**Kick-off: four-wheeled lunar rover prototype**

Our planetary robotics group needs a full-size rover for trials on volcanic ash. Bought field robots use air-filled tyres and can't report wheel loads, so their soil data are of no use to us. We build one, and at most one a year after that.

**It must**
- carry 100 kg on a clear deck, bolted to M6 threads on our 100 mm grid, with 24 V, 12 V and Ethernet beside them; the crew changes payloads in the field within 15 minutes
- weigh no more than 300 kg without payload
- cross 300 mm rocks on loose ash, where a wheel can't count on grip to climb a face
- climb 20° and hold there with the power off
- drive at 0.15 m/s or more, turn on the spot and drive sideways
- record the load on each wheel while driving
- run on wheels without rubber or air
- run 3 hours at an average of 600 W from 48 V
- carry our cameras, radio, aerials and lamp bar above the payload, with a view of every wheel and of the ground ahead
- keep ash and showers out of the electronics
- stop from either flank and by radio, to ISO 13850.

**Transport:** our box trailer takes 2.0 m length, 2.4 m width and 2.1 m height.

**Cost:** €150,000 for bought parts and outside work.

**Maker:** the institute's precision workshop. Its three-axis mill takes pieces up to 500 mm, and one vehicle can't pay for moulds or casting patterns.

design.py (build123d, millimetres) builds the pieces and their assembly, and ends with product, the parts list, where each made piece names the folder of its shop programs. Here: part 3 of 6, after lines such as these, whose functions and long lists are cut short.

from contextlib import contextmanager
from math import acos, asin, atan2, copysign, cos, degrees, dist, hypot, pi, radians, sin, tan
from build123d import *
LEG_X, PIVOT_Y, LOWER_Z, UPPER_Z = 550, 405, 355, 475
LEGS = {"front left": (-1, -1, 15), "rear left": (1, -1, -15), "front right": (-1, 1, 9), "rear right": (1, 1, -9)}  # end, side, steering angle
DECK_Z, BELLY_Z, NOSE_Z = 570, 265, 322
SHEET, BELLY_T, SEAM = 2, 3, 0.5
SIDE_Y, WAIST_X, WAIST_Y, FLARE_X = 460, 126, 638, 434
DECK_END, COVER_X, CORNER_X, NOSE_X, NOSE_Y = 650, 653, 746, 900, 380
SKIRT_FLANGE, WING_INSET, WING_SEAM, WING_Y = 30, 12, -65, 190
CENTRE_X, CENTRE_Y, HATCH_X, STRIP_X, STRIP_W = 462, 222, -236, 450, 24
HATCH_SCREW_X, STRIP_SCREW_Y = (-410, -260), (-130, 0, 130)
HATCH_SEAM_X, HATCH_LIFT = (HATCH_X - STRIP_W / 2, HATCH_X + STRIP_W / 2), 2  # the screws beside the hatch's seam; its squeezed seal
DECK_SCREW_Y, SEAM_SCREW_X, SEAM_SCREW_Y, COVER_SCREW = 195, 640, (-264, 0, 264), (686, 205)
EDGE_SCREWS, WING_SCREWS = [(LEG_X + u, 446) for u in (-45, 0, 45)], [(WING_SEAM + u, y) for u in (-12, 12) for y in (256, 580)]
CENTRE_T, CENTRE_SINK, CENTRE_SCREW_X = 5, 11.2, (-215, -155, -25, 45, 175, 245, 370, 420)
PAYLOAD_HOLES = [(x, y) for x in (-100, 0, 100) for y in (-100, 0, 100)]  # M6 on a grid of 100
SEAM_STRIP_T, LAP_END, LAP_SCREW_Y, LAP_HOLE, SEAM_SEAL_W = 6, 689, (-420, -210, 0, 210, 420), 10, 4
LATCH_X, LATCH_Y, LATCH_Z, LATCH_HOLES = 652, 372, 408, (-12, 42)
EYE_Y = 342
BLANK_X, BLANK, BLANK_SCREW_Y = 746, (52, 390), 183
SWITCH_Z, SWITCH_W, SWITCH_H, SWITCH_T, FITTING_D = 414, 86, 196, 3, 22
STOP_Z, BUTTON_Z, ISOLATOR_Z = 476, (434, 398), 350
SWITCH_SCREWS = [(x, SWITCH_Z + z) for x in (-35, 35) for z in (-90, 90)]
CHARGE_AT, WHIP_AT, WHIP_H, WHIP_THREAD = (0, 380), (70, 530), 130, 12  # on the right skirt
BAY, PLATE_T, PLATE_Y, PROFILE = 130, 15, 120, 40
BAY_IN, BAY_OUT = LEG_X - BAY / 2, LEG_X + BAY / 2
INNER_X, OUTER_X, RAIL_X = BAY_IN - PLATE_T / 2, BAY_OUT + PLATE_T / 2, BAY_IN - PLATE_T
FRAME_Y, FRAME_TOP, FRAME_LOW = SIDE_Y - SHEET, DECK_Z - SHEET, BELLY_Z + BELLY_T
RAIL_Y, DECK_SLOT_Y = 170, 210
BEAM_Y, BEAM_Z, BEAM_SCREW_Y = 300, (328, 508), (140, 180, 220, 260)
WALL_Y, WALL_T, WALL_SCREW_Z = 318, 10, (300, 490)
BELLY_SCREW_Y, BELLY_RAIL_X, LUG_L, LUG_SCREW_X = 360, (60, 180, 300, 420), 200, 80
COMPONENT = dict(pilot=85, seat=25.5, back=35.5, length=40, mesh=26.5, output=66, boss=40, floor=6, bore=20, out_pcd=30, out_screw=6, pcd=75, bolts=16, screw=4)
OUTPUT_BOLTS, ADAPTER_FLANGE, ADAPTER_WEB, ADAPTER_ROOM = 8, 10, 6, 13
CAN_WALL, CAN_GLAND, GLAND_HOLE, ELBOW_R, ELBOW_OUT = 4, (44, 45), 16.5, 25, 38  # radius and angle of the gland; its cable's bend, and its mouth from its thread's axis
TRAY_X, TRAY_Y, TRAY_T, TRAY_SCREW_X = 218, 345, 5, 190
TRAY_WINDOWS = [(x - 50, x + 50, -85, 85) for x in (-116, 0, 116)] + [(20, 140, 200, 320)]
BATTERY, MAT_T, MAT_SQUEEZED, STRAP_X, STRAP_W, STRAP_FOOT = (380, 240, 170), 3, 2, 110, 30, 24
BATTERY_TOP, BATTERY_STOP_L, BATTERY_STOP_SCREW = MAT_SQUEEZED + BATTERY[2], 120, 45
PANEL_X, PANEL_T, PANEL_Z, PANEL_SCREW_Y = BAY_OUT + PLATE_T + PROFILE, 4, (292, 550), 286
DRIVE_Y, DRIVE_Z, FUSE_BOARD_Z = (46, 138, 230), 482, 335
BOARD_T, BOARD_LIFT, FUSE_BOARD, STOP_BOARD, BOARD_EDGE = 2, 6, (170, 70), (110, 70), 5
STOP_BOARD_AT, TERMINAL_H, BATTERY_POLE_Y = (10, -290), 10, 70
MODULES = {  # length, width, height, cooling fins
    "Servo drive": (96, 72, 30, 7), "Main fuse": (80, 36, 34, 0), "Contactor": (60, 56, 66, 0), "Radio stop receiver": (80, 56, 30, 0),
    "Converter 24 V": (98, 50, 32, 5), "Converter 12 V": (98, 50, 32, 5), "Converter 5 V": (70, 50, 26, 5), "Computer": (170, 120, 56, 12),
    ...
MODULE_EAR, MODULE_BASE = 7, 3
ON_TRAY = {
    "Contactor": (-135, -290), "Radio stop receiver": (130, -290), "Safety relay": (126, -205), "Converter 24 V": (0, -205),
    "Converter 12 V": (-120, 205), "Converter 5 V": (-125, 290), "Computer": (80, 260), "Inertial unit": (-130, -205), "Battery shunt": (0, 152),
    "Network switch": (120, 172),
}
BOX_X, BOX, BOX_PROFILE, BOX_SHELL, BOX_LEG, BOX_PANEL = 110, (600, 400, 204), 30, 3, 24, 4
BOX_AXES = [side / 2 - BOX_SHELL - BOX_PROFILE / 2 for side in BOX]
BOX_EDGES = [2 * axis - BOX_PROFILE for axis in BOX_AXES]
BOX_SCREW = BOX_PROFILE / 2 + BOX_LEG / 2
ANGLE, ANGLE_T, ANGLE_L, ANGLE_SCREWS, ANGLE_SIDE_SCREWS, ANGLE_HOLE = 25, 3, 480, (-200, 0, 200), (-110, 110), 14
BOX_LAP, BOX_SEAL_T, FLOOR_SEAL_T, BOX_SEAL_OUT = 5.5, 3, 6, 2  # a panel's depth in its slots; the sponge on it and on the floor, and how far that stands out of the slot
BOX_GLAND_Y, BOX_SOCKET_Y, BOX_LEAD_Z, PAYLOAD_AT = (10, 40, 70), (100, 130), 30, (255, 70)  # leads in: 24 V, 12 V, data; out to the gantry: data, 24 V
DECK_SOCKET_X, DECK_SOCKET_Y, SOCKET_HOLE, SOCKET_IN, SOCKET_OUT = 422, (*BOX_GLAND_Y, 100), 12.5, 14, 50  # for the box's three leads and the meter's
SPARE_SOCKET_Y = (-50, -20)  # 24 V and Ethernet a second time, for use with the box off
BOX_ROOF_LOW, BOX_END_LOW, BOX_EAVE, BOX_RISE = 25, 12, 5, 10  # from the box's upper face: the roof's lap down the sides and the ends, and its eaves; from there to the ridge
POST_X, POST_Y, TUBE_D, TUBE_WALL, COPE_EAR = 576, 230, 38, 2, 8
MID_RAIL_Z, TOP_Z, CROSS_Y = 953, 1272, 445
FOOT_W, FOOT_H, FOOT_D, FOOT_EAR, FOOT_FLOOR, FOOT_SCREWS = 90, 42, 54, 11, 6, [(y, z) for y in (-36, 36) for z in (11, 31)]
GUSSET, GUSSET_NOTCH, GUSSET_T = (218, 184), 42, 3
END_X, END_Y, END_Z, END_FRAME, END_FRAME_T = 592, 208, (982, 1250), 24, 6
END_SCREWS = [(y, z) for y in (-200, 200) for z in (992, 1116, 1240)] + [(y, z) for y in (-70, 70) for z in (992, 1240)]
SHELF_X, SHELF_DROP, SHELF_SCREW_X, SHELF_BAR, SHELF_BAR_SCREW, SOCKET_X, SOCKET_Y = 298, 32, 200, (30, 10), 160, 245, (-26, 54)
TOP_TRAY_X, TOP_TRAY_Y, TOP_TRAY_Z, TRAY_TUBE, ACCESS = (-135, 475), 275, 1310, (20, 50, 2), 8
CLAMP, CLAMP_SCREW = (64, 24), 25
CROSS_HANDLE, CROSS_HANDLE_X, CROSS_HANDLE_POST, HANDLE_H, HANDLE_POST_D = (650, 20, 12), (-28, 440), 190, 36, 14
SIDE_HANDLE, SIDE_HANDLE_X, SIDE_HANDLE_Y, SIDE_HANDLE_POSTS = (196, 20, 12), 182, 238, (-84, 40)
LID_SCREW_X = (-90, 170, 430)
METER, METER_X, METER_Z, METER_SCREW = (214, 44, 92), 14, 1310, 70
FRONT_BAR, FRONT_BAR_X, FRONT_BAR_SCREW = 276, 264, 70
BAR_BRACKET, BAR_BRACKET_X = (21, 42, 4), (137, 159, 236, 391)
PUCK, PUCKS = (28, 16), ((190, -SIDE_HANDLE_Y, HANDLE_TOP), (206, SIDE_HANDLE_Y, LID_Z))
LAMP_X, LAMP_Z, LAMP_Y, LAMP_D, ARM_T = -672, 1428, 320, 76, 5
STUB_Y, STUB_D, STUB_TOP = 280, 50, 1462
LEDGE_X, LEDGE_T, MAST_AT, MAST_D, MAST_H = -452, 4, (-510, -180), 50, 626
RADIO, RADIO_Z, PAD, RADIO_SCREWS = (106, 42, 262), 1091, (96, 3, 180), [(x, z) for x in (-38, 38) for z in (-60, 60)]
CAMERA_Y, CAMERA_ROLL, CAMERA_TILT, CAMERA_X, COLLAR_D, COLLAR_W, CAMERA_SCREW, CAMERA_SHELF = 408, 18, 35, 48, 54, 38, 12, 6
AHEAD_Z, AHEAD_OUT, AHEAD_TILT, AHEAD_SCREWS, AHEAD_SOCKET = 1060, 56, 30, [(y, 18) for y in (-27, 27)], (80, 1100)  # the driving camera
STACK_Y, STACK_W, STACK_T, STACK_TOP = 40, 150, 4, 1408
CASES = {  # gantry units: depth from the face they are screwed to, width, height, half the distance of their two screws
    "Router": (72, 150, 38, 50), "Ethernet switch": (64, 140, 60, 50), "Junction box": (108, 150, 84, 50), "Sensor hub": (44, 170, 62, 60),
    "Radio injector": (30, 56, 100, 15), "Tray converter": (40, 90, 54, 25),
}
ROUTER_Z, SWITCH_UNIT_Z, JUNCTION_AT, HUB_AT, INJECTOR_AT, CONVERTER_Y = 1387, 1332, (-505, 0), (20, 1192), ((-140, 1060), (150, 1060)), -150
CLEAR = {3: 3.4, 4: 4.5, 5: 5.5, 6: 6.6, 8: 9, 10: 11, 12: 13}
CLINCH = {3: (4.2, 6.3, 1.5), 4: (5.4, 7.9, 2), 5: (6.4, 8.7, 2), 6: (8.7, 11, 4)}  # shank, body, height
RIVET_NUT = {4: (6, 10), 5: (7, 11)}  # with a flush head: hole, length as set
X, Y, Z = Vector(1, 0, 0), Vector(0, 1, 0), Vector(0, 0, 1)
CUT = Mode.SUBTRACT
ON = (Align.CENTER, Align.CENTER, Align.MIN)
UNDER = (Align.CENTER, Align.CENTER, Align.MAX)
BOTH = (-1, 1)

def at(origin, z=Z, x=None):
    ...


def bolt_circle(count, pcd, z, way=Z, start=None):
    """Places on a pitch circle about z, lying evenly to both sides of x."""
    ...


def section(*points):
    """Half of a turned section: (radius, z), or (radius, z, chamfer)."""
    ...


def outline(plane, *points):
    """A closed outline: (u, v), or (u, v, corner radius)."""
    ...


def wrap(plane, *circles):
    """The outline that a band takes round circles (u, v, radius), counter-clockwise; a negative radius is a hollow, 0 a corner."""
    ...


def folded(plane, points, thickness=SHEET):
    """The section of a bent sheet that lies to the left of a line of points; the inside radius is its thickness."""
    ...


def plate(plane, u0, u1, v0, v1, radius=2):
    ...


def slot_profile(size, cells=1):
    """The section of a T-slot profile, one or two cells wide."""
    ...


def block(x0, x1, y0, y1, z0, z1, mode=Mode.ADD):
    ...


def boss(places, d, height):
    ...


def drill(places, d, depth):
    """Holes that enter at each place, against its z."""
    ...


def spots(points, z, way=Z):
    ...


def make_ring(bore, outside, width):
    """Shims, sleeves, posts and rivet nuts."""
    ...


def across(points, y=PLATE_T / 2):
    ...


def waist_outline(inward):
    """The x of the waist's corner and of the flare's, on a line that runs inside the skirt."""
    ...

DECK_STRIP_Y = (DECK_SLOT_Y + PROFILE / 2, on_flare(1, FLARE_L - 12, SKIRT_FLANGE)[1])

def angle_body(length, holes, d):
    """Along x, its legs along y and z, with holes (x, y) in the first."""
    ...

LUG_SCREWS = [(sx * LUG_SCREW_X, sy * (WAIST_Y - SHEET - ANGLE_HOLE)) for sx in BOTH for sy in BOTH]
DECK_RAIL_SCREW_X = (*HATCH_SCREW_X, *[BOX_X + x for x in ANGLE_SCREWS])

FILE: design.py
def make_wing_strip():
    """Lies under the seam between two wings."""
    with BuildPart() as strip:
        extrude(plate(Plane.XY, WING_SEAM - 22, WING_SEAM + 22, DECK_STRIP_Y[0], WAIST_Y - SKIRT_FLANGE), SHEET / 2, both=True)
        drill(spots(WING_SCREWS, SHEET / 2), CLINCH[4][0], SHEET)
    return strip.part


def make_deck_strip():
    """Lies under the seam between a wing and a corner deck."""
    with BuildPart() as strip:
        extrude(plate(Plane.XY, FLARE_X - STRIP_W / 2, FLARE_X + STRIP_W / 2, *DECK_STRIP_Y), SHEET / 2, both=True)
    return strip.part


def make_bay_deck():
    with BuildPart() as deck:
        extrude(plate(Plane.XY, FLARE_X, DECK_END, -CENTRE_Y, CENTRE_Y, 1), SHEET)
        drill(spots([(OUTER_X, side * DECK_SCREW_Y) for side in BOTH] + [(SEAM_SCREW_X, 0)], SHEET), CLEAR[5], SHEET)
        drill(spots([(STRIP_X, y) for y in STRIP_SCREW_Y], SHEET), CLINCH[4][0], SHEET)
    return deck.part


def make_corner_deck():
    """Over a leg's bay."""
    with BuildPart() as deck:
        extrude(plate(Plane.XY, FLARE_X, DECK_END, CENTRE_Y + SEAM, SIDE_Y, 1), SHEET / 2, both=True)
        for d, points in ((CLEAR[4], EDGE_SCREWS), (CLEAR[5], [(SEAM_SCREW_X, SEAM_SCREW_Y[-1])]), (CLEAR[10], [(POST_X, POST_Y)]), (CLEAR[12], [(LEG_X, EYE_Y)]),
                          (CLINCH[3][0], [(LATCH_X + LATCH_HOLES[0], LATCH_Y)])):
            drill(spots(points, SHEET / 2), d, SHEET)
    return deck.part


LAP_X, LAP_Y, LAP_TOP = BAY_OUT + PLATE_T + 1, FRAME_Y - SEAM, FRAME_TOP - SEAM_STRIP_T
LAP_SCREWS = [(SEAM_SCREW_X, y) for y in LAP_SCREW_Y]


def make_seam_strip():
    """Lies under the seam and carries the end cover."""
    with BuildPart() as strip:
        extrude(plate(Plane.XY, LAP_X, LAP_END, -LAP_Y, LAP_Y, 1), -SEAM_STRIP_T)
        for side in BOTH:
            extrude(plate(Plane.XY, LAP_X + 10, COVER_SCREW[0] + 12, side * (COVER_SCREW[1] - 15), side * (COVER_SCREW[1] + 15), 8), -SEAM_STRIP_T)
        drill(spots([(SEAM_SCREW_X, y) for y in SEAM_SCREW_Y] + [(COVER_SCREW[0], side * COVER_SCREW[1]) for side in BOTH], 0), 5, SEAM_STRIP_T)
        drill(spots([(LATCH_X + LATCH_HOLES[0], side * LATCH_Y) for side in BOTH], 0), LAP_HOLE, SEAM_STRIP_T)
    return strip.part


def make_seam_lap():
    """Backs the seam at sides and belly. With the strip it makes a collar, on which the unlatched cover hangs like a drawer."""
    with BuildPart() as lap:
        extrude(folded(Plane.YZ.offset(LAP_X), [(-LAP_Y, LAP_TOP), (-LAP_Y, FRAME_LOW), (LAP_Y, FRAME_LOW), (LAP_Y, LAP_TOP)]), LAP_END - LAP_X)
        drill(spots(LAP_SCREWS, FRAME_LOW + SHEET), CLINCH[5][0], SHEET)
        drill([at((LATCH_X + LATCH_HOLES[0], side * LAP_Y, LATCH_Z), side * Y) for side in BOTH], LAP_HOLE, SHEET)
    return lap.part


def make_seam_seal():
    """Sponge, stuck round the collar; the latches squeeze it between the panels' edges."""
    face = Plane.YZ.offset((DECK_END + COVER_X) / 2)
    with BuildPart() as seal:
        extrude(plate(face, -SIDE_Y, SIDE_Y, BELLY_Z, DECK_Z, 1), SEAM_SEAL_W / 2, both=True)
        extrude(outline(face, (-LAP_Y, FRAME_TOP), (-LAP_Y, FRAME_LOW, 2 * SHEET), (LAP_Y, FRAME_LOW, 2 * SHEET), (LAP_Y, FRAME_TOP)), SEAM_SEAL_W / 2, both=True, mode=CUT)
    return seal.part


HATCH_SEAM_SCREWS = [(x, y) for x in HATCH_SEAM_X for y in STRIP_SCREW_Y]


def centre_panel_body(x0, x1, thickness):
    extrude(plate(Plane.XY, x0, x1, -CENTRE_Y, CENTRE_Y), thickness)
    drill(spots([(x, side * DECK_SLOT_Y) for x in DECK_RAIL_SCREW_X for side in BOTH if x0 < x < x1], thickness), CLEAR[5], thickness)
    drill(spots([(x, y) for x in (-STRIP_X, *HATCH_SEAM_X, STRIP_X) for y in STRIP_SCREW_Y if x0 < x < x1], thickness), CLEAR[4], thickness)


def make_hatch():
    with BuildPart() as hatch:
        centre_panel_body(-CENTRE_X, HATCH_X - SEAM, SHEET)
    return hatch.part


def make_hatch_seal():
    """Sponge, stuck under the hatch's rim."""
    with BuildPart() as seal:
        centre_panel_body(-CENTRE_X, HATCH_X - SEAM, MAT_T)
        extrude(plate(Plane.XY, STRIP_W - CENTRE_X, HATCH_X - STRIP_W, STRIP_W - CENTRE_Y, CENTRE_Y - STRIP_W), MAT_T, mode=CUT)
    return seal.part


def make_hatch_strip():
    """Lies from wing to wing under the seam between hatch and centre panel."""
    with BuildPart() as strip:
        extrude(plate(Plane.XY, HATCH_X - STRIP_W, HATCH_X + STRIP_W, SEAM - WING_Y, WING_Y - SEAM, 1), SHEET)
        drill(spots(HATCH_SEAM_SCREWS, SHEET), CLINCH[4][0], SHEET)
    return strip.part


def module_screws(name, x=0, y=0):
    return [(x + side * (MODULES[name][0] / 2 + MODULE_EAR), y) for side in BOTH]


CENTRE_SCREWS = [(x, side * DECK_SLOT_Y) for x in CENTRE_SCREW_X for side in BOTH]


def make_centre_panel():
    """The payload's plate, screwed to both top rails and closed by blind nuts and sealed sockets; with five plugs and six screws out, the deck box lifts off and leaves it bare."""
    with BuildPart() as panel:
        centre_panel_body(HATCH_X + SEAM, CENTRE_X, CENTRE_T)
        with Locations(*spots(CENTRE_SCREWS, CENTRE_T)):
            CounterSinkHole(CLEAR[5] / 2, CENTRE_SINK / 2, CENTRE_T, 90)
        drill(spots(PAYLOAD_HOLES, CENTRE_T), CLINCH[6][0], CENTRE_T)
        drill(spots([(DECK_SOCKET_X, y) for y in (*DECK_SOCKET_Y, *SPARE_SOCKET_Y)], CENTRE_T), SOCKET_HOLE, CENTRE_T)
    return panel.part


def make_cover_strip():
    with BuildPart() as strip:
        extrude(plate(Plane.XY, -STRIP_W / 2, STRIP_W / 2, -CENTRE_Y, CENTRE_Y), SHEET)
        drill(spots([(0, y) for y in STRIP_SCREW_Y], SHEET), CLEAR[4], SHEET)
    return strip.part


COVER_LINE = [(COVER_X, -SIDE_Y), (CORNER_X, -SIDE_Y), (NOSE_X, -NOSE_Y), (NOSE_X, NOSE_Y), (CORNER_X, SIDE_Y), (COVER_X, SIDE_Y)]
CHIN = [(COVER_X, BELLY_Z), (CORNER_X + 2, BELLY_Z), (NOSE_X - 4, NOSE_Z)]


def make_cover_wall():
    with BuildPart() as wall:
        extrude(folded(Plane.XY.offset(BELLY_Z), COVER_LINE), FRAME_TOP - BELLY_Z)
        extrude(outline(Plane.XZ, *CHIN[1:], (NOSE_X, NOSE_Z), (NOSE_X, BELLY_Z)), SIDE_Y, both=True, mode=CUT)
        drill([at((LATCH_X + LATCH_HOLES[1], side * SIDE_Y, LATCH_Z), side * Y) for side in BOTH], CLINCH[3][0], SHEET)
    return wall.part


BLANK_SCREWS = [(BLANK_X, side * BLANK_SCREW_Y) for side in BOTH]


def make_cover_top():
    with BuildPart() as top:
        extrude(outline(Plane.XY, COVER_LINE[0], *[(*corner, 2 * SHEET) for corner in COVER_LINE[1:-1]], COVER_LINE[-1]), SHEET)
        drill(spots([(COVER_SCREW[0], side * COVER_SCREW[1]) for side in BOTH], SHEET), CLEAR[5], SHEET)
        drill(spots([(LATCH_X + LATCH_HOLES[1], side * LATCH_Y) for side in BOTH], SHEET), CLINCH[3][0], SHEET)
        extrude(plate(Plane.XY, BLANK_X - 14, BLANK_X + 14, 14 - BLANK_SCREW_Y, BLANK_SCREW_Y - 14, 6), SHEET, mode=CUT)  # a slot for a payload's leads
        drill(spots(BLANK_SCREWS, SHEET), CLINCH[4][0], SHEET)
    return top.part


def make_blanking_plate():
    with BuildPart() as blank:
        extrude(plate(Plane.XY, BLANK_X - BLANK[0] / 2, BLANK_X + BLANK[0] / 2, -BLANK[1] / 2, BLANK[1] / 2), SHEET)
        drill(spots(BLANK_SCREWS, SHEET), CLEAR[4], SHEET)
    return blank.part


def make_cover_floor():
    """Welded inside the wall; it rises toward the nose."""
    half, rise = FRAME_Y - 0.1, Vector(CHIN[2]) - Vector(CHIN[1])
    slope = Plane((CHIN[1][0], 0, BELLY_Z), (rise.X, 0, rise.Y), (-rise.Y, 0, rise.X))
    with BuildPart() as floor:
        extrude(folded(Plane.XZ, CHIN), half, both=True)
        for side in BOTH:
            extrude(outline(slope, (-3.4, side * half), (rise.length + 1, side * half), (rise.length + 1, side * (NOSE_Y - 0.8))), 2 * SHEET, both=True, mode=CUT)
    return floor.part


BELLY_SCREWS = [(sx * x, sy * BELLY_SCREW_Y) for sx in BOTH for sy in BOTH for x in (INNER_X, OUTER_X)]
BELLY_RAIL_SCREWS = [(sx * x, sy * RAIL_Y) for x in BELLY_RAIL_X for sx in BOTH for sy in BOTH]
BELLY_LAP_SCREWS = [(sx * x, y) for sx in BOTH for x, y in LAP_SCREWS]


def make_belly_plate():
    inset = SHEET + SEAM
    waist, flare = waist_outline(inset)
    edge, notch = SIDE_Y - inset, WALL_Y + WALL_T / 2
    quarter = [(DECK_END, edge), (BAY_OUT, edge), (BAY_OUT, notch, 3), (BAY_IN, notch, 3), (BAY_IN, edge), (flare, edge), (waist, WAIST_Y - inset)]
    half = quarter + [(-point[0], *point[1:]) for point in quarter[::-1]]
    with BuildPart() as belly:
        extrude(outline(Plane.XY, *half, *[(-point[0], -point[1], *point[2:]) for point in half]), BELLY_T)
        drill(spots(BELLY_SCREWS + LUG_SCREWS + BELLY_LAP_SCREWS, BELLY_T), CLEAR[5], BELLY_T)
        drill(spots(BELLY_RAIL_SCREWS, BELLY_T), CLEAR[8], BELLY_T)
    return belly.part


def make_switch_plate():
    with BuildPart() as panel:
        extrude(plate(Plane.XY, -SWITCH_W / 2, SWITCH_W / 2, SWITCH_Z - SWITCH_H / 2, SWITCH_Z + SWITCH_H / 2, 5), SWITCH_T)
        drill(spots(SWITCH_SCREWS, SWITCH_T), CLEAR[4], SWITCH_T)
        drill(spots([(0, z) for z in (STOP_Z, *BUTTON_Z, ISOLATOR_Z)], SWITCH_T), FITTING_D + 0.4, SWITCH_T)
    return panel.part


def fitting(*front):
    """A panel fitting for a 22 mm hole, with its contact block behind the thread."""
    return section((0, -44), (9, -44), (9, -16), (FITTING_D / 2, -16), (FITTING_D / 2, 0), *front)


def make_stop_button():
    with BuildPart() as button:
        revolve(fitting((26, 0), (26, 14, 4), (17, 14, 1), (15, 6), (12, 6), (12, 16, 3), (0, 16)), Axis.Z)
    return button.part


def make_push_button():
    with BuildPart() as button:
        revolve(fitting((13.5, 0), (13.5, 4, 1.5), (9.5, 4), (9.5, 3), (9, 3), (9, 5, 0.5), (0, 5)), Axis.Z)
    return button.part


def make_isolator():
    with BuildPart() as switch:
        revolve(fitting((25, 0), (25, 10, 4), (13, 10), (13, 26, 2), (0, 26)), Axis.Z)
        extrude(wrap(Plane.XY.offset(16), (0, 0, 10), (62, 0, 5)), 11)
    return switch.part


def make_charging_socket():
    """With its dust cap on."""
    with BuildPart() as socket:
        revolve(fitting((15, 0), (15, 3), (13, 3), (13, 18, 2), (0, 18)), Axis.Z)
    return socket.part


def make_stop_antenna():
    """A whip on an angled bulkhead base; y is up."""
    with BuildPart() as antenna:
        revolve(section((0, -14), (WHIP_THREAD / 2, -14), (WHIP_THREAD / 2, 0), (10, 0), (10, 4), (7, 4), (7, 32, 2), (0, 32)), Axis.Z)
        boss([at((0, 0, 24), Y)], 10, WHIP_H)
    return antenna.part


# ---------------------------------------------------------------- electrics


def make_module(name):
    """A cased unit on two mounting ears, with a socket at each end of its top."""
    length, width, height, fins = MODULES[name]
    with BuildPart() as case:
        extrude(plate(Plane.XY, -length / 2, length / 2, -width / 2, width / 2, 3), height)
        extrude(plate(Plane.XY, -length / 2 - 2 * MODULE_EAR, length / 2 + 2 * MODULE_EAR, -10, 10, 3), MODULE_BASE)
        if fins:
            with Locations((0, 0, height)), GridLocations(0, (width - 8) / fins, 1, fins):
                Box(length - 40, 4, 6, align=UNDER, mode=CUT)
        with Locations(*[(side * (length / 2 - 9), 0, height) for side in BOTH]):
            Box(12, width - 16, 8, align=ON)
        drill(spots(module_screws(name), MODULE_BASE), CLEAR[4], MODULE_BASE)
    return case.part


def make_battery():
    length, width, height = BATTERY
    with BuildPart() as battery:
        extrude(plate(Plane.XY, -length / 2, length / 2, -width / 2, width / 2, 8), height)
        chamfer(battery.edges().group_by(Axis.Z)[-1], 3)
        boss(spots([(30 - length / 2, side * BATTERY_POLE_Y) for side in BOTH], height), 22, 12)
    return battery.part


def make_battery_mat():
    with BuildPart() as mat:
        extrude(plate(Plane.XY, -BATTERY[0] / 2, BATTERY[0] / 2, -BATTERY[1] / 2, BATTERY[1] / 2, 8), MAT_T)
    return mat.part


STRAP_SCREW_Y = BATTERY[1] / 2 + STRAP_FOOT - 7


def make_battery_strap():
    inside, top = BATTERY[1] / 2 + 1, BATTERY_TOP
    with BuildPart() as strap:
        extrude(folded(Plane.YZ, [(-inside - STRAP_FOOT, 0), (-inside, 0), (-inside, top), (inside, top), (inside, 0), (inside + STRAP_FOOT, 0)], SHEET), STRAP_W / 2, both=True)
        drill(spots([(0, side * STRAP_SCREW_Y) for side in BOTH], SHEET), CLEAR[5], SHEET)
    return strap.part


STOP_X = BATTERY[0] / 2 + SEAM
STOP_SCREWS = [(sx * (STOP_X + ANGLE_HOLE), sy * BATTERY_STOP_SCREW) for sx in BOTH for sy in BOTH]


def make_battery_stop():
    with BuildPart() as stop:
        angle_body(BATTERY_STOP_L, [(side * BATTERY_STOP_SCREW, ANGLE_HOLE) for side in BOTH], CLEAR[5])
    return stop.part


def board_holes(size, x=0, y=0):
    """At the corners, and on a long board in the middle too."""
    return [(x + sx * (size[0] / 2 - BOARD_EDGE), y + sy * (size[1] / 2 - BOARD_EDGE)) for sx in (BOTH if size[0] < 150 else (-1, 0, 1)) for sy in BOTH]


def bare_board(size):
    with BuildPart() as board:
        Box(*size, BOARD_T, align=ON)
        drill(spots(board_holes(size), BOARD_T), 3.2, BOARD_T)
    return board.part


def make_fuse_board():
    return bare_board(FUSE_BOARD)


def make_stop_board():
    return bare_board(STOP_BOARD)


TRAY_SCREWS = [(sx * TRAY_SCREW_X, sy * RAIL_Y) for sx in BOTH for sy in BOTH]
STRAP_SCREWS = [(sx * STRAP_X, sy * STRAP_SCREW_Y) for sx in BOTH for sy in BOTH]


def make_tray():
    with BuildPart() as tray:
        extrude(plate(Plane.XY, -TRAY_X, TRAY_X, -TRAY_Y, TRAY_Y, 10), -TRAY_T)
        for window in TRAY_WINDOWS:
            extrude(plate(Plane.XY, *window, 10), -TRAY_T, mode=CUT)
        drill(spots(TRAY_SCREWS, 0), CLEAR[5], TRAY_T)
        drill(spots(STRAP_SCREWS + STOP_SCREWS, 0), 5, TRAY_T)
        drill(spots([screw for name, place in ON_TRAY.items() for screw in module_screws(name, *place)], 0), 4, TRAY_T)
        drill(spots(board_holes(STOP_BOARD, *STOP_BOARD_AT), 0), 3, TRAY_T)
    return tray.part


PANEL_SCREWS = [(side * PANEL_SCREW_Y, z) for side in BOTH for z in BEAM_Z]
DRIVE_SCREWS = [(side * y, z) for y in DRIVE_Y for side in BOTH for z, _ in module_screws("Servo drive", DRIVE_Z)]
CABLE_SLOT = (-112, 112, 378, 412)

def make_drive_panel():
    """Its x is the rover's y, its y the height."""
    with BuildPart() as panel:
        extrude(plate(Plane.XY, -BEAM_Y, BEAM_Y, *PANEL_Z, 8), PANEL_T)
        extrude(plate(Plane.XY, *CABLE_SLOT, 12), PANEL_T, mode=CUT)
        drill(spots(PANEL_SCREWS, PANEL_T), CLEAR[5], PANEL_T)
        drill(spots(DRIVE_SCREWS, PANEL_T), 4, PANEL_T)
        drill(spots(board_holes(FUSE_BOARD, 0, FUSE_BOARD_Z), PANEL_T), 3, PANEL_T)
    return panel.part


def make_edge_trim():
    """Lines the drive panel's slot."""
    slot = lambda z, out: plate(Plane.XY.offset(z), *[edge + side * out for edge, side in zip(CABLE_SLOT, 2 * BOTH)], 12 + out)
    with BuildPart() as trim:
        extrude(slot(0, -0.05), PANEL_T)
        extrude(slot(PANEL_T, 3), 1.5)
        extrude(slot(0, -1.5), PANEL_T + 1.5, mode=CUT)
    return trim.part


# ---------------------------------------------------------------- deck box


def box_edge(axis):
    with BuildPart() as edge:
        extrude(slot_profile(BOX_PROFILE), BOX_EDGES[axis] / 2, both=True)
    return edge.part


def make_box_long_edge():
    return box_edge(0)


def make_box_short_edge():
    return box_edge(1)


def make_box_upright():
    return box_edge(2)


def make_box_corner():
    """Its origin lies where the three edges' axes meet; they leave along -x, -y and -z."""
    core, outer, leg = BOX_PROFILE / 2, BOX_PROFILE / 2 + BOX_SHELL, -BOX_PROFILE / 2 - BOX_LEG
    cheek = [(outer, outer), (leg, outer), (leg, -11, 5), (-core, -11), (-11, -core), (-11, leg, 5), (outer, leg)]
    with BuildPart() as corner:
        Box(BOX_PROFILE, BOX_PROFILE, BOX_PROFILE)
        extrude(outline(Plane.YZ.offset(core), *cheek), BOX_SHELL)
        extrude(outline(Plane.ZX.offset(core), *cheek), BOX_SHELL)
        block(-core, outer, -core, outer, core, outer)
        drill([at(face * outer - leg * BOX_SCREW, face) for face, leg in ((X, Y), (X, Z), (Y, X), (Y, Z))], CLEAR[5], BOX_SHELL)
    return corner.part


def box_opening(a, b, play):
    """What four edges frame, with a tongue in the slot of each."""
    u, v = BOX_EDGES[a] / 2 - play, BOX_EDGES[b] / 2 - play
    quarter = [(u + BOX_LAP, v), (u, v), (u, v + BOX_LAP)]
    half = quarter + [(-x, y) for x, y in quarter[::-1]]
    return outline(Plane.XY, *half, *[(-x, -y) for x, y in half])


def box_panel_body(a, b):
    extrude(box_opening(a, b, SEAM), BOX_PANEL)


def make_box_seal(a, b, thickness=BOX_SEAL_T):
    """A frame of sponge on a panel's rim, squeezed in the slots; it reaches to the corner pieces."""
    u, v = BOX_EDGES[a] / 2 - BOX_SEAL_OUT, BOX_EDGES[b] / 2 - BOX_SEAL_OUT
    with BuildPart() as seal:
        extrude(box_opening(a, b, 0), thickness)
        block(-u, u, -v, v, 0, thickness, CUT)
    return seal.part


def make_box_floor():
    """Carries the payload computer and spreads its heat."""
    with BuildPart() as floor:
        extrude(box_opening(0, 1, SEAM), SHEET)
        drill(spots(module_screws("Payload computer", PAYLOAD_AT[0] - BOX_X, PAYLOAD_AT[1]), SHEET), CLINCH[4][0], SHEET)
    return floor.part


def make_box_side():
    with BuildPart() as panel:
        box_panel_body(0, 2)
    return panel.part


def make_box_end():
    with BuildPart() as panel:
        box_panel_body(1, 2)
    return panel.part


def make_box_gland_end():
    with BuildPart() as panel:
        box_panel_body(1, 2)
        drill(spots([(y, BOX_LEAD_Z) for y in BOX_GLAND_Y], BOX_PANEL), GLAND_HOLE, BOX_PANEL)
        drill(spots([(y, BOX_LEAD_Z) for y in BOX_SOCKET_Y], BOX_PANEL), SOCKET_HOLE, BOX_PANEL)
    return panel.part


def make_box_top():
    with BuildPart() as panel:
        box_panel_body(0, 1)
    return panel.part


def make_box_roof():
    """Sheds rain past the recessed top; four of the corner pieces' screws hold its flanges."""
    half = BOX[1] / 2 + SHEET
    with BuildPart() as roof:
        extrude(folded(Plane.YZ, [(half, -BOX_ROOF_LOW), (half, BOX_EAVE), (0, BOX_EAVE + BOX_RISE), (-half, BOX_EAVE), (-half, -BOX_ROOF_LOW)]), BOX[0] / 2 + SEAM, both=True)
        drill([at((sx * (BOX_AXES[0] - BOX_SCREW), sy * half, -BOX_SHELL - BOX_PROFILE / 2), Y * sy) for sx in BOTH for sy in BOTH], CLEAR[5], SHEET)
    return roof.part


def make_box_gable():
    """Closes an end of the roof, and ends above the heads of the corner pieces' screws."""
    half = BOX[1] / 2 + SHEET
    with BuildPart() as gable:
        extrude(outline(Plane.YZ, (half, -BOX_END_LOW), (half, BOX_EAVE, 2 * SHEET), (0, BOX_EAVE + BOX_RISE), (-half, BOX_EAVE, 2 * SHEET), (-half, -BOX_END_LOW)), SHEET)
    return gable.part


def make_box_angle():
    side = BOX[1] / 2 - BOX_SHELL
    with BuildPart() as angle:
        angle_body(ANGLE_L, [(x, DECK_SLOT_Y - side) for x in ANGLE_SCREWS], CLEAR[5])
        drill(across([(x, BOX_SHELL + BOX_PROFILE / 2) for x in ANGLE_SIDE_SCREWS], ANGLE_T), CLEAR[5], ANGLE_T)
    return angle.part


# ---------------------------------------------------------------- gantry

TUBE_R = TUBE_D / 2


def foot_half():
    """Half of a split clamp about the post, on the +x side of a 1 mm gap."""
    ear = SEAM + FOOT_EAR
    with BuildSketch() as half:
        Circle(FOOT_D / 2)
        Rectangle(2 * ear, FOOT_W)
        fillet([corner for corner in half.vertices() if abs(corner.X - ear) < 0.01 and abs(corner.Y) < FOOT_D / 2], 6.5)  # the cutter's radius
        split(bisect_by=Plane.YZ.offset(SEAM))
    return half.sketch


def make_gantry_foot():
    with BuildPart() as foot:
        extrude(foot_half(), FOOT_H)
        extrude(outline(Plane.XY, (2, TUBE_R), (SEAM, TUBE_R), (SEAM, 11, 6.5), (-11, 11, 4), (-11, -11, 4), (SEAM, -11, 6.5), (SEAM, -TUBE_R), (2, -TUBE_R)), FOOT_FLOOR)
        drill([Pos(0, 0, FOOT_H)], TUBE_D, FOOT_H - FOOT_FLOOR)
        drill([Pos(0, 0, FOOT_FLOOR)], CLEAR[10], FOOT_FLOOR)
        drill([at((SEAM + FOOT_EAR, y, z), X) for y, z in FOOT_SCREWS], 6, FOOT_EAR)
    return foot.part


def make_foot_cap():
    with BuildPart() as cap:
        extrude(foot_half(), FOOT_H)
        drill([Pos(0, 0, FOOT_H)], TUBE_D, FOOT_H)
        drill([at((SEAM + FOOT_EAR, y, z), X) for y, z in FOOT_SCREWS], CLEAR[6], FOOT_EAR)
    return cap.part


def tube(z0, z1, d=TUBE_D):
    revolve(section((d / 2 - TUBE_WALL, z0), (d / 2, z0), (d / 2, z1), (d / 2 - TUBE_WALL, z1)), Axis.Z)


def cope(z, way=Y):
    """Notches a tube's end to fit a tube that crosses it at z."""
    drill([at(Z * z + way * STUB_D, way)], TUBE_D + 0.1, 2 * STUB_D)


POST_L = TOP_Z - DECK_Z - FOOT_FLOOR


def make_post():
    with BuildPart() as post:
        tube(0, POST_L - COPE_EAR)
        cope(POST_L)
    return post.part


def make_mid_rail():
    with BuildPart() as rail:
        tube(COPE_EAR - POST_X, POST_X - COPE_EAR)
        for side in BOTH:
            cope(side * POST_X)
        drill([at((TUBE_R, 0, side * SHELF_SCREW_X), X) for side in BOTH], RIVET_NUT[5][0], 2 * TUBE_WALL)
    return rail.part


def make_upper_rail():
    """Each end fits the cross tube and the post under it."""
    with BuildPart() as rail:
        tube(COPE_EAR - POST_X, POST_X - COPE_EAR)
        for side in BOTH:
            cope(side * POST_X)
            drill([at((-TUBE_D, 0, side * POST_X), -X)], TUBE_D + 0.1, TUBE_D)
    return rail.part


def make_cross_tube():
    with BuildPart() as cross:
        tube(-CROSS_Y, CROSS_Y)
    return cross.part


def make_mast_socket():
    with BuildPart() as socket:
        tube(0, STUB_TOP - TOP_Z, STUB_D)
        cope(0)
    return socket.part


def make_tube_plug(d):
    bore = d / 2 - TUBE_WALL + 0.02
    with BuildPart() as plug:
        revolve(section((0, 7), (d / 2, 7, 3), (d / 2, 0), (bore, 0), (bore, -14, 1), (bore - 2, -14), (bore - 2, 3), (0, 3)), Axis.Z)
    return plug.part


def make_gusset():
    with BuildPart() as gusset:
        extrude(outline(Plane.XZ, (GUSSET_NOTCH, 0), (GUSSET[0], 0), (0, -GUSSET[1]), (0, -GUSSET_NOTCH)), GUSSET_T / 2, both=True)
    return gusset.part


def make_end_frame():
    """Welded between two posts; its x is the rover's y, its y the height."""
    half = POST_Y - (TUBE_R**2 - (END_X - END_FRAME_T - POST_X) ** 2) ** 0.5 - 0.05
    with BuildPart() as frame:
        extrude(plate(Plane.XY, -half, half, *END_Z), -END_FRAME_T)
        extrude(plate(Plane.XY, END_FRAME - half, half - END_FRAME, END_Z[0] + END_FRAME, END_Z[1] - END_FRAME, 6), -END_FRAME_T, mode=CUT)
        drill(spots(END_SCREWS, 0), 4, END_FRAME_T)
    return frame.part


def end_plate_body():
    extrude(plate(Plane.XY, -END_Y, END_Y, *END_Z), SHEET)
    drill(spots(END_SCREWS, SHEET), CLEAR[4], SHEET)


def case_screws(name, u=0, v=0):
    return [(u + side * CASES[name][3], v) for side in BOTH]


FRONT_UNITS = [("Sensor hub", HUB_AT), *[("Radio injector", place) for place in INJECTOR_AT]]


def make_rear_end_plate():
    with BuildPart() as end:
        end_plate_body()
    return end.part


def make_front_end_plate():
    with BuildPart() as end:
        end_plate_body()
        drill(spots([screw for name, (y, z) in FRONT_UNITS for screw in case_screws(name, -y, z)], SHEET), CLEAR[4], SHEET)
        drill(spots([(y, AHEAD_Z + z) for y, z in AHEAD_SCREWS], SHEET), CLINCH[4][0], SHEET)
        drill(spots([(-AHEAD_SOCKET[0], AHEAD_SOCKET[1])], SHEET), SOCKET_HOLE, SHEET)
    return end.part


def make_lamp_arm():
    reach, rise = -LAMP_X - POST_X, LAMP_Z - TOP_Z
    with BuildPart() as arm:
        extrude(wrap(Plane.XZ, (0, 0, 30), (reach, rise, 30)), ARM_T / 2, both=True)
        drill(across([(0, 0)], ARM_T / 2), TUBE_D + 0.2, ARM_T)
        drill(across([(reach, rise)], ARM_T / 2), CLEAR[8], ARM_T)
    return arm.part


def make_ledge():
    """Welded into the front of the top frame, for the rod antenna and the junction box."""
    with BuildPart() as ledge:
        extrude(plate(Plane.XY, TUBE_R - POST_X, LEDGE_X, TUBE_R - POST_Y, POST_Y - TUBE_R, 12), LEDGE_T / 2, both=True)
        drill(spots([MAST_AT], LEDGE_T / 2), 16.5, LEDGE_T)
        drill(spots([(JUNCTION_AT[0], y) for y, _ in case_screws("Junction box", JUNCTION_AT[1])], LEDGE_T / 2), CLEAR[4], LEDGE_T)
    return ledge.part


def make_radio_pad():
    with BuildPart() as pad:
        extrude(plate(Plane.XY, -PAD[0] / 2, PAD[0] / 2, -PAD[2] / 2, PAD[2] / 2, 6), PAD[1])
        drill(spots(RADIO_SCREWS, PAD[1]), CLEAR[4], PAD[1])
    return pad.part


STACK_SCREWS = case_screws("Router", 0, ROUTER_Z) + case_screws("Ethernet switch", 0, SWITCH_UNIT_Z)


def make_router_plate():
    with BuildPart() as stand:
        extrude(plate(Plane.XY, -STACK_W / 2, STACK_W / 2, TOP_Z - 14, STACK_TOP, 6), STACK_T)
        drill(spots(STACK_SCREWS, STACK_T), CLEAR[4], STACK_T)
    return stand.part


def make_shelf():
    half, low = POST_Y - TUBE_R, -SHELF_DROP
    with BuildPart() as shelf:
        extrude(folded(Plane.YZ, [(half, low), (half, 0), (-half, 0), (-half, low)]), SHELF_X, both=True)
        drill([at((x * SHELF_SCREW_X, side * half, -TUBE_R), side * Y) for x in BOTH for side in BOTH], CLEAR[5], SHEET)
        drill(spots([(SOCKET_X, y) for y in SOCKET_Y], 0), SOCKET_HOLE, SHEET)
        drill(spots([(SHELF_X - SHELF_BAR[0] / 2, side * SHELF_BAR_SCREW) for side in BOTH], 0), CLEAR[5], SHEET)
    return shelf.part


def make_shelf_bar():
    with BuildPart() as bar:
        Box(SHELF_BAR[0], 2 * (POST_Y - TUBE_R - 4), SHELF_BAR[1], align=ON)
        drill(spots([(0, side * SHELF_BAR_SCREW) for side in BOTH], SHELF_BAR[1]), 5, SHELF_BAR[1])
    return bar.part


def make_shelf_socket():
    """An M12 panel socket with its plug."""
    with BuildPart() as socket:
        revolve(section((0, -SOCKET_IN), (6, -SOCKET_IN), (6, 0), (10, 0), (10, 8), (8, 8), (8, 36), (5, SOCKET_OUT), (0, SOCKET_OUT)), Axis.Z)
    return socket.part


def make_spare_socket():
    """An M12 panel socket with its cap on."""
    with BuildPart() as socket:
        revolve(section((0, -SOCKET_IN), (6, -SOCKET_IN), (6, 0), (10, 0), (10, 8), (8, 8), (8, 18, 1), (0, 18)), Axis.Z)
    return socket.part


TRAY_MID, TRAY_HALF = sum(TOP_TRAY_X) / 2, (TOP_TRAY_X[1] - TOP_TRAY_X[0]) / 2
CLAMP_H = TOP_TRAY_Z - TOP_Z - SEAM


def tray_tube(half):
    """A mitred side of the top tray along x; its outer face lies at y = 0."""
    wide, high, wall = TRAY_TUBE
    extrude(outline(Plane.XY, (-half, 0), (half, 0), (half - wide, wide), (wide - half, wide)), high)
    block(-half, half, wall, wide - wall, wall, high - wall, CUT)


def through_tube(points):
    """Screw holes in a tray tube's outer wall, each behind an access hole in the inner one."""
    drill(across(points, TRAY_TUBE[0]), CLEAR[4], TRAY_TUBE[0])
    drill(across(points, TRAY_TUBE[0]), ACCESS, TRAY_TUBE[2])


TRAY_SIDE_SCREWS = [METER_X + side * METER_SCREW for side in BOTH] + [FRONT_BAR_X + side * FRONT_BAR_SCREW for side in BOTH]
TRAY_SCREW_Z = TOP_TRAY_Z + 34


def tray_side_body():
    tray_tube(TRAY_HALF)
    drill(spots([(x - TRAY_MID, TRAY_TUBE[0] / 2) for x in LID_SCREW_X], TRAY_TUBE[1]), RIVET_NUT[4][0], TRAY_TUBE[2])


def make_tray_far_side():
    with BuildPart() as side:
        tray_side_body()
    return side.part


def make_tray_near_side():
    with BuildPart() as side:
        tray_side_body()
        through_tube([(x - TRAY_MID, TRAY_SCREW_Z - TOP_TRAY_Z) for x in TRAY_SIDE_SCREWS])
    return side.part


def make_tray_end():
    with BuildPart() as end:
        tray_tube(TOP_TRAY_Y)
        drill(spots([(side * POST_Y + way * CLAMP_SCREW, TRAY_TUBE[0] / 2) for side in BOTH for way in BOTH], 0, -Z), RIVET_NUT[5][0], TRAY_TUBE[2])
        through_tube(case_screws("Tray converter", CONVERTER_Y, TRAY_TUBE[1] / 2))
    return end.part


HANDLE_POSTS = [(x, side * CROSS_HANDLE_POST) for x in CROSS_HANDLE_X for side in BOTH]
SIDE_POSTS = [(SIDE_HANDLE_X + side * u, -side * SIDE_HANDLE_Y) for side in BOTH for u in SIDE_HANDLE_POSTS]
LID_SCREWS = [(x, side * (TOP_TRAY_Y - TRAY_TUBE[0] / 2)) for x in LID_SCREW_X for side in BOTH]


def make_tray_lid():
    with BuildPart() as lid:
        extrude(plate(Plane.XY, *TOP_TRAY_X, -TOP_TRAY_Y, TOP_TRAY_Y), -SHEET)
        drill(spots(LID_SCREWS, 0), CLEAR[4], SHEET)
        drill(spots(HANDLE_POSTS + SIDE_POSTS, 0), CLINCH[5][0], SHEET)
    return lid.part


def make_rail_clamp():
    """Two of them close round an upper rail, under the tray's end."""
    with BuildPart() as clamp:
        extrude(plate(Plane.XY.offset(SEAM), -CLAMP[0] / 2, CLAMP[0] / 2, -CLAMP[1] / 2, CLAMP[1] / 2, 3), CLAMP_H)
        drill([at((0, CLAMP[1] / 2, 0), Y)], TUBE_D, CLAMP[1])
        drill(spots([(side * CLAMP_SCREW, 0) for side in BOTH], SEAM + CLAMP_H), CLEAR[5], CLAMP_H)
    return clamp.part


def handle(size, screws):
    with BuildPart() as bar:
        Box(*size, align=ON)
        drill(spots([(u, 0) for u in screws], size[2]), CLEAR[5], size[2])
    return bar.part


def make_cross_handle():
    return handle(CROSS_HANDLE, (-CROSS_HANDLE_POST, CROSS_HANDLE_POST))


def make_side_handle():
    return handle(SIDE_HANDLE, SIDE_HANDLE_POSTS)


def make_handle_block():
    with BuildPart() as post:
        extrude(plate(Plane.XY, -14, 14, -14, 14, 3), HANDLE_H)
        drill([Pos(0, 0, HANDLE_H)], CLEAR[5], HANDLE_H)
    return post.part


def make_handle_post():
    return make_ring(CLEAR[5], HANDLE_POST_D, HANDLE_H)


def make_front_bar():
    with BuildPart() as bar:
        extrude(slot_profile(BOX_PROFILE), FRONT_BAR / 2, both=True)
    return bar.part


def make_bar_bracket():
    """Clasps the front bar; its origin lies on the bar's face, and y is up."""
    wide, high, wall = BAR_BRACKET
    with BuildPart() as bracket:
        extrude(plate(Plane.YZ, -high / 2, high / 2, -BOX_PROFILE + 2, wall, 3), wide / 2, both=True)
        block(-wide, wide, -BOX_PROFILE / 2 - 0.2, BOX_PROFILE / 2 + 0.2, -BOX_PROFILE, 0, CUT)
        drill([Pos(0, 0, wall)], CLEAR[5], wall)
    return bracket.part


def make_satellite_antenna():
    with BuildPart() as puck:
        revolve(section((0, 0), (PUCK[0] / 2, 0), (PUCK[0] / 2, PUCK[1], 3), (0, PUCK[1])), Axis.Z)
    return puck.part


def camera_seat(hand):
    """On a collar's platform; the camera looks along its x, out to the side and down."""
    return Pos(CAMERA_X, 0, COLLAR_D / 2) * Rot(0, 0, 90 * hand) * Rot(0, CAMERA_TILT, 0)


def camera_shelf(place, x0, x1, y0, y1):
    with Locations(place * Pos((x0 + x1) / 2, (y0 + y1) / 2)):
        Box(x1 - x0, y1 - y0, CAMERA_SHELF, align=UNDER)
    drill([place * Pos(0, side * CAMERA_SCREW) for side in BOTH], CLEAR[4], CAMERA_SHELF)


def camera_clamp(hand):
    """A slit collar about y, with a sloping platform for the camera."""
    r, half = COLLAR_D / 2, COLLAR_W / 2
    with BuildPart() as clamp:
        boss([at((0, -half, 0), Y)], COLLAR_D, COLLAR_W)
        extrude(outline(Plane.XZ, (0, 0), (23, 0), (23, r + 12, 2), (14, r + 12, 2), (0, r)), half, both=True)
        camera_shelf(camera_seat(hand), -half + 1, half - 1, -28, 28)
        block(-9, 9, -half, half, -r - 14, 0)
        drill([at((0, half, 0), Y)], TUBE_D, COLLAR_W)
        block(-1, 1, -half, half, -r - 14, 0, CUT)
        drill([at((9, 0, -r - 6), X)], CLEAR[5], 18)
    return clamp.part


def make_camera_clamp():
    return camera_clamp(1)


def make_mirrored_camera_clamp():
    return camera_clamp(-1)


AHEAD_SEAT = Pos(AHEAD_OUT, 0) * Rot(0, AHEAD_TILT, 0)


def make_camera_bracket():
    """Holds the driving camera ahead of the front end plate; x points forward."""
    root, tip = ((AHEAD_SEAT * Pos(x, 0, -CAMERA_SHELF / 2)).position for x in (-58, 16))
    with BuildPart() as bracket:
        extrude(plate(Plane.YZ, -35, 35, -12, 34, 4), CAMERA_SHELF)
        extrude(outline(Plane.XZ, (root.X, root.Z), (root.X, -12), (tip.X, tip.Z)), 2, both=True)
        camera_shelf(AHEAD_SEAT, -60, 20, -20, 20)
        drill([at((CAMERA_SHELF, y, z), X) for y, z in AHEAD_SCREWS], CLEAR[4], CAMERA_SHELF)
    return bracket.part


def camera_holes():
    return spots([(0, side * CAMERA_SCREW) for side in BOTH], 0, -Z)


def make_camera():
    """It looks along x."""
    with BuildPart() as camera:
        extrude(plate(Plane.YZ, -24, 24, 0, 44, 5), 20, both=True)
        boss([at((20, 0, 22), X)], 32, 18)
        drill([at((38, 0, 22), X)], 22, 4)
        boss([at((-20, 0, 22), -X)], 12, 8)
        drill(camera_holes(), 4, 8)
    return camera.part


def case_holes(name):
    return spots(case_screws(name), 0, -Z)


def make_case(name):
    """A gantry unit that stands on z = 0, with a seam round its lid."""
    depth, width, height, _ = CASES[name]
    with BuildPart() as case:
        extrude(plate(Plane.XY, -width / 2, width / 2, -height / 2, height / 2, 5), depth - 9)
        extrude(plate(Plane.XY, 1 - width / 2, width / 2 - 1, 1 - height / 2, height / 2 - 1, 4), depth - 7)
        extrude(plate(Plane.XY.offset(depth - 7), -width / 2, width / 2, -height / 2, height / 2, 5), 7)
        drill(case_holes(name), 4, 9)
        if name == "Router":
            for side in BOTH:
                root = at((side * 45, 0, depth - 14), (side * 0.1, 1, -0.15))
                boss([root], 12, 40)
                boss([root], 8, 82)
    return case.part


def meter_holes():
    return spots([(side * METER_SCREW, TRAY_SCREW_Z - METER_Z) for side in BOTH], 0, -Z)


def make_charge_meter():
    """With a window and four keys."""
    width, depth, height = METER
    with BuildPart() as meter:
        extrude(plate(Plane.XY, -width / 2, width / 2, -height / 2, height / 2, 4), depth)
        with Locations((0, 0, depth / 2)), GridLocations(14, height, 14, 2):
            Box(7, 5, depth - 10, mode=CUT)
        block(-30, 52, 2, 32, depth - 2, depth, CUT)
        boss(spots([(x, -28) for x in (-14, 4, 22, 40)], depth), 9, 3)
        drill(meter_holes(), 4, 12)
    return meter.part


def make_meter_display():
    with BuildPart() as display:
        block(-29.9, 51.9, 2.1, 31.9, METER[1] - 2, METER[1] - 0.5)
    return display.part


def lamp_holes():
    return [at((0, side * LAMP_Y, 0), side * Y) for side in BOTH]


def make_lamp_bar():
    """It shines along -x; its back is ribbed."""
    r, end = LAMP_D / 2, 10
    with BuildPart() as lamp:
        with BuildSketch(Plane.XZ):
            Circle(r)
            with PolarLocations(r, 11, -100, 220):
                Rectangle(22, 6, mode=CUT)
            with Locations((-r, 0)):
                Rectangle(16, LAMP_D, mode=CUT)
        extrude(amount=LAMP_Y - end, both=True)
        boss([at((0, side * (LAMP_Y - end), 0), side * Y) for side in BOTH], LAMP_D + 2, end)
        drill(lamp_holes(), 8, 16)
    return lamp.part


def radio_holes():
    return spots(RADIO_SCREWS, 0, -Z)


def make_radio():
    """With its two sockets and the flat antenna on one of them; y is up."""
    width, depth, height = RADIO
    with BuildPart() as radio:
        extrude(plate(Plane.XY, -width / 2, width / 2, -height / 2, height / 2, 14), depth)
        chamfer(radio.edges().group_by(Axis.Z)[-1], 4)
        boss([at((side * 38, height / 2, depth / 2), Y) for side in BOTH], 13, 18)
        boss([at((-38, height / 2, depth / 2), Y)], 11, 90)
        extrude(plate(Plane.ZX.offset(height / 2 + 76), depth / 2 - 8, depth / 2 + 8, -54, 4, 7), 158)
        drill(radio_holes(), 4, 9)
    return radio.part


def make_rod_antenna():
    r = MAST_D / 2
    with BuildPart() as antenna:
        revolve(section((0, -18), (8, -18), (8, 0), (r, 0), (r, MAST_H - 16), (r + 1.5, MAST_H - 16), (r + 1.5, MAST_H, 3), (0, MAST_H)), Axis.Z)
    return antenna.part


# ---------------------------------------------------------------- where each copy goes, in the order of assembly

PLACES, BODIES, STEPS = {}, {"chassis": []}, [[]]
JOINS, JOINTS, LOOPS, COUPLES, DRIVES, SPRINGS, STOPS, WHEELS, CABLES = ([] for _ in range(9))
QUARTERS = [(sx, sy) for sx, sy, _ in LEGS.values()]


def xyz(vector):
    return [round(value, 4) for value in vector]


def along(place, way=Z):
    return (place * Pos(way)).position - place.position


def mirrored(sx, sy):
    """Places for one quarter of the rover, given as for the rear right one."""
    flip = lambda v: Vector(Vector(v).X * sx, Vector(v).Y * sy, Vector(v).Z)
    return lambda origin, z=Z, x=None: at(flip(origin), flip(z), None if x is None else flip(x))


def four(origin, z=Z, x=None):
    return [mirrored(*quarter)(origin, z, x) for quarter in QUARTERS]


def within(frame, places):
    return [frame * place for place in places]


def copy(piece, place, body="chassis"):
    PLACES.setdefault(piece, []).append(place)
    BODIES.setdefault(body, []).append(f"{piece}-{len(PLACES[piece])}")
    return BODIES[body][-1]


def step(copies, way, travel, *onward):
    """Puts copies in from a direction; onward: further straight moves of their way in, from their place outward."""
    route = {"path": [xyz(move) for move in (Vector(way) * travel, *onward)]} if onward else {"from": xyz(way), "travel": travel}
    STEPS[-1].append({"put": copies, **route})
    return copies


def fit(piece, places, travel, way=1, body="chassis"):
    """Copies that come from a direction, or from their own +z (1) or -z (-1)."""
    names, ways = [copy(piece, place, body) for place in places], {}
    for name, place in zip(names, places):
        ways.setdefault(tuple(xyz(way if isinstance(way, Vector) else along(place) * way)), []).append(name)
    for direction, copies in ways.items():
        step(copies, direction, travel)
    return names


def screws(d, length, places, body="chassis", head="Cap", travel=0):
    return fit(f"{head} screw M{d}x{length}", places, max(length + 2, travel), body=body)


def buttons(d, length, places, travel=0):
    return screws(d, length, places, head="Button", travel=travel)


def slot_nuts(size, d, faces, middle, half):
    """Nuts that slide in from the nearer end of a profile; their x runs along it."""
    for face in faces:
        reach = (face.position - Vector(middle)).dot(along(face, X))
        fit(f"Slot nut {size} M{d}", [face], half - abs(reach) + size / 2, along(face, X) * (1 if reach >= 0 else -1))


def join(kind, copies, other):
    JOINS.extend([name, other, kind] for name in copies)


def clinch(d, places, sheet):
    join("press", fit(f"Clinch nut M{d}", places, 5), sheet)


def rivet_nuts(d, places, tube_copy):
    join("crimp", fit(f"Rivet nut M{d}", places, 15, -1), tube_copy)


@contextmanager
def group(name, way, travel, *onward):
    STEPS.append([])
    yield
    steps = STEPS.pop()
    STEPS[-1].append({"group": name, "steps": steps})
    step([f"@{name}"], way, travel, *onward)


def hinge(name, on, moves, place, way, limits=None, **more):
    JOINTS.append({"name": name, "type": "hinge", "on": on, "moves": moves, "at": xyz(place.position), "axis": xyz(way), **({"range": limits} if limits else {}), **more})


def bearing(name, place, inner, outer, travel, way=1):
    return step([copy(f"{name} inner ring", place, inner), copy(f"{name} outer ring", place, outer)], along(place) * way, travel)


def component_set(axis, stack, output, fixed, moving):
    """A circular spline, and the flexspline on its dowels; the wave generator goes in on the motor. Gives the flexspline."""
    kind = axis.capitalize()
    fit(f"{kind} gear case", [stack], 130, body=fixed)
    screws(4, 20, within(stack, bolt_circle(COMPONENT["bolts"], COMPONENT["pcd"], COMPONENT["back"])), fixed)
    [cup] = fit(f"{kind} gear output", [output], 130, body=moving)
    screws(6, 20, within(output, bolt_circle(OUTPUT_BOLTS, COMPONENT["out_pcd"], COMPONENT["floor"])), moving, travel=60)
    return cup


# N m, rated and peak: the lesser of what motor and gearing give (0.55 N m at 63%) and the unit's limits for average and repeated peak torque.
# With full payload a shoulder carries 250 on the level, 320 on 20 degrees, and 550 with one wheel off the ground; its brake holds 800.
# On 20 degrees of soil a drive gives 120 and its steering holds 85; their brakes hold 250 and 400.
# The kingpin bearing is tilted with 170 at rest and with up to 600 on two wheels, and the wheel bearing with up to 340 on one rim ring, against their static rating of 1250.
# A flexspline's screws hold 235 by friction, and its four spring pins shear at a further 460 (6.75 kN each).
TORQUE = {"shoulder": (554, 841), "steering": (140, 229), "drive": (140, 204)}
MOTOR_PARTS = ("Planetary case", "Planet carrier", "Motor stator", "Motor rotor", "Motor brake", "Motor encoder")


def motor_parts(axis):
    return [f"Shoulder {part.lower()}" if axis == "shoulder" else part for part in MOTOR_PARTS]
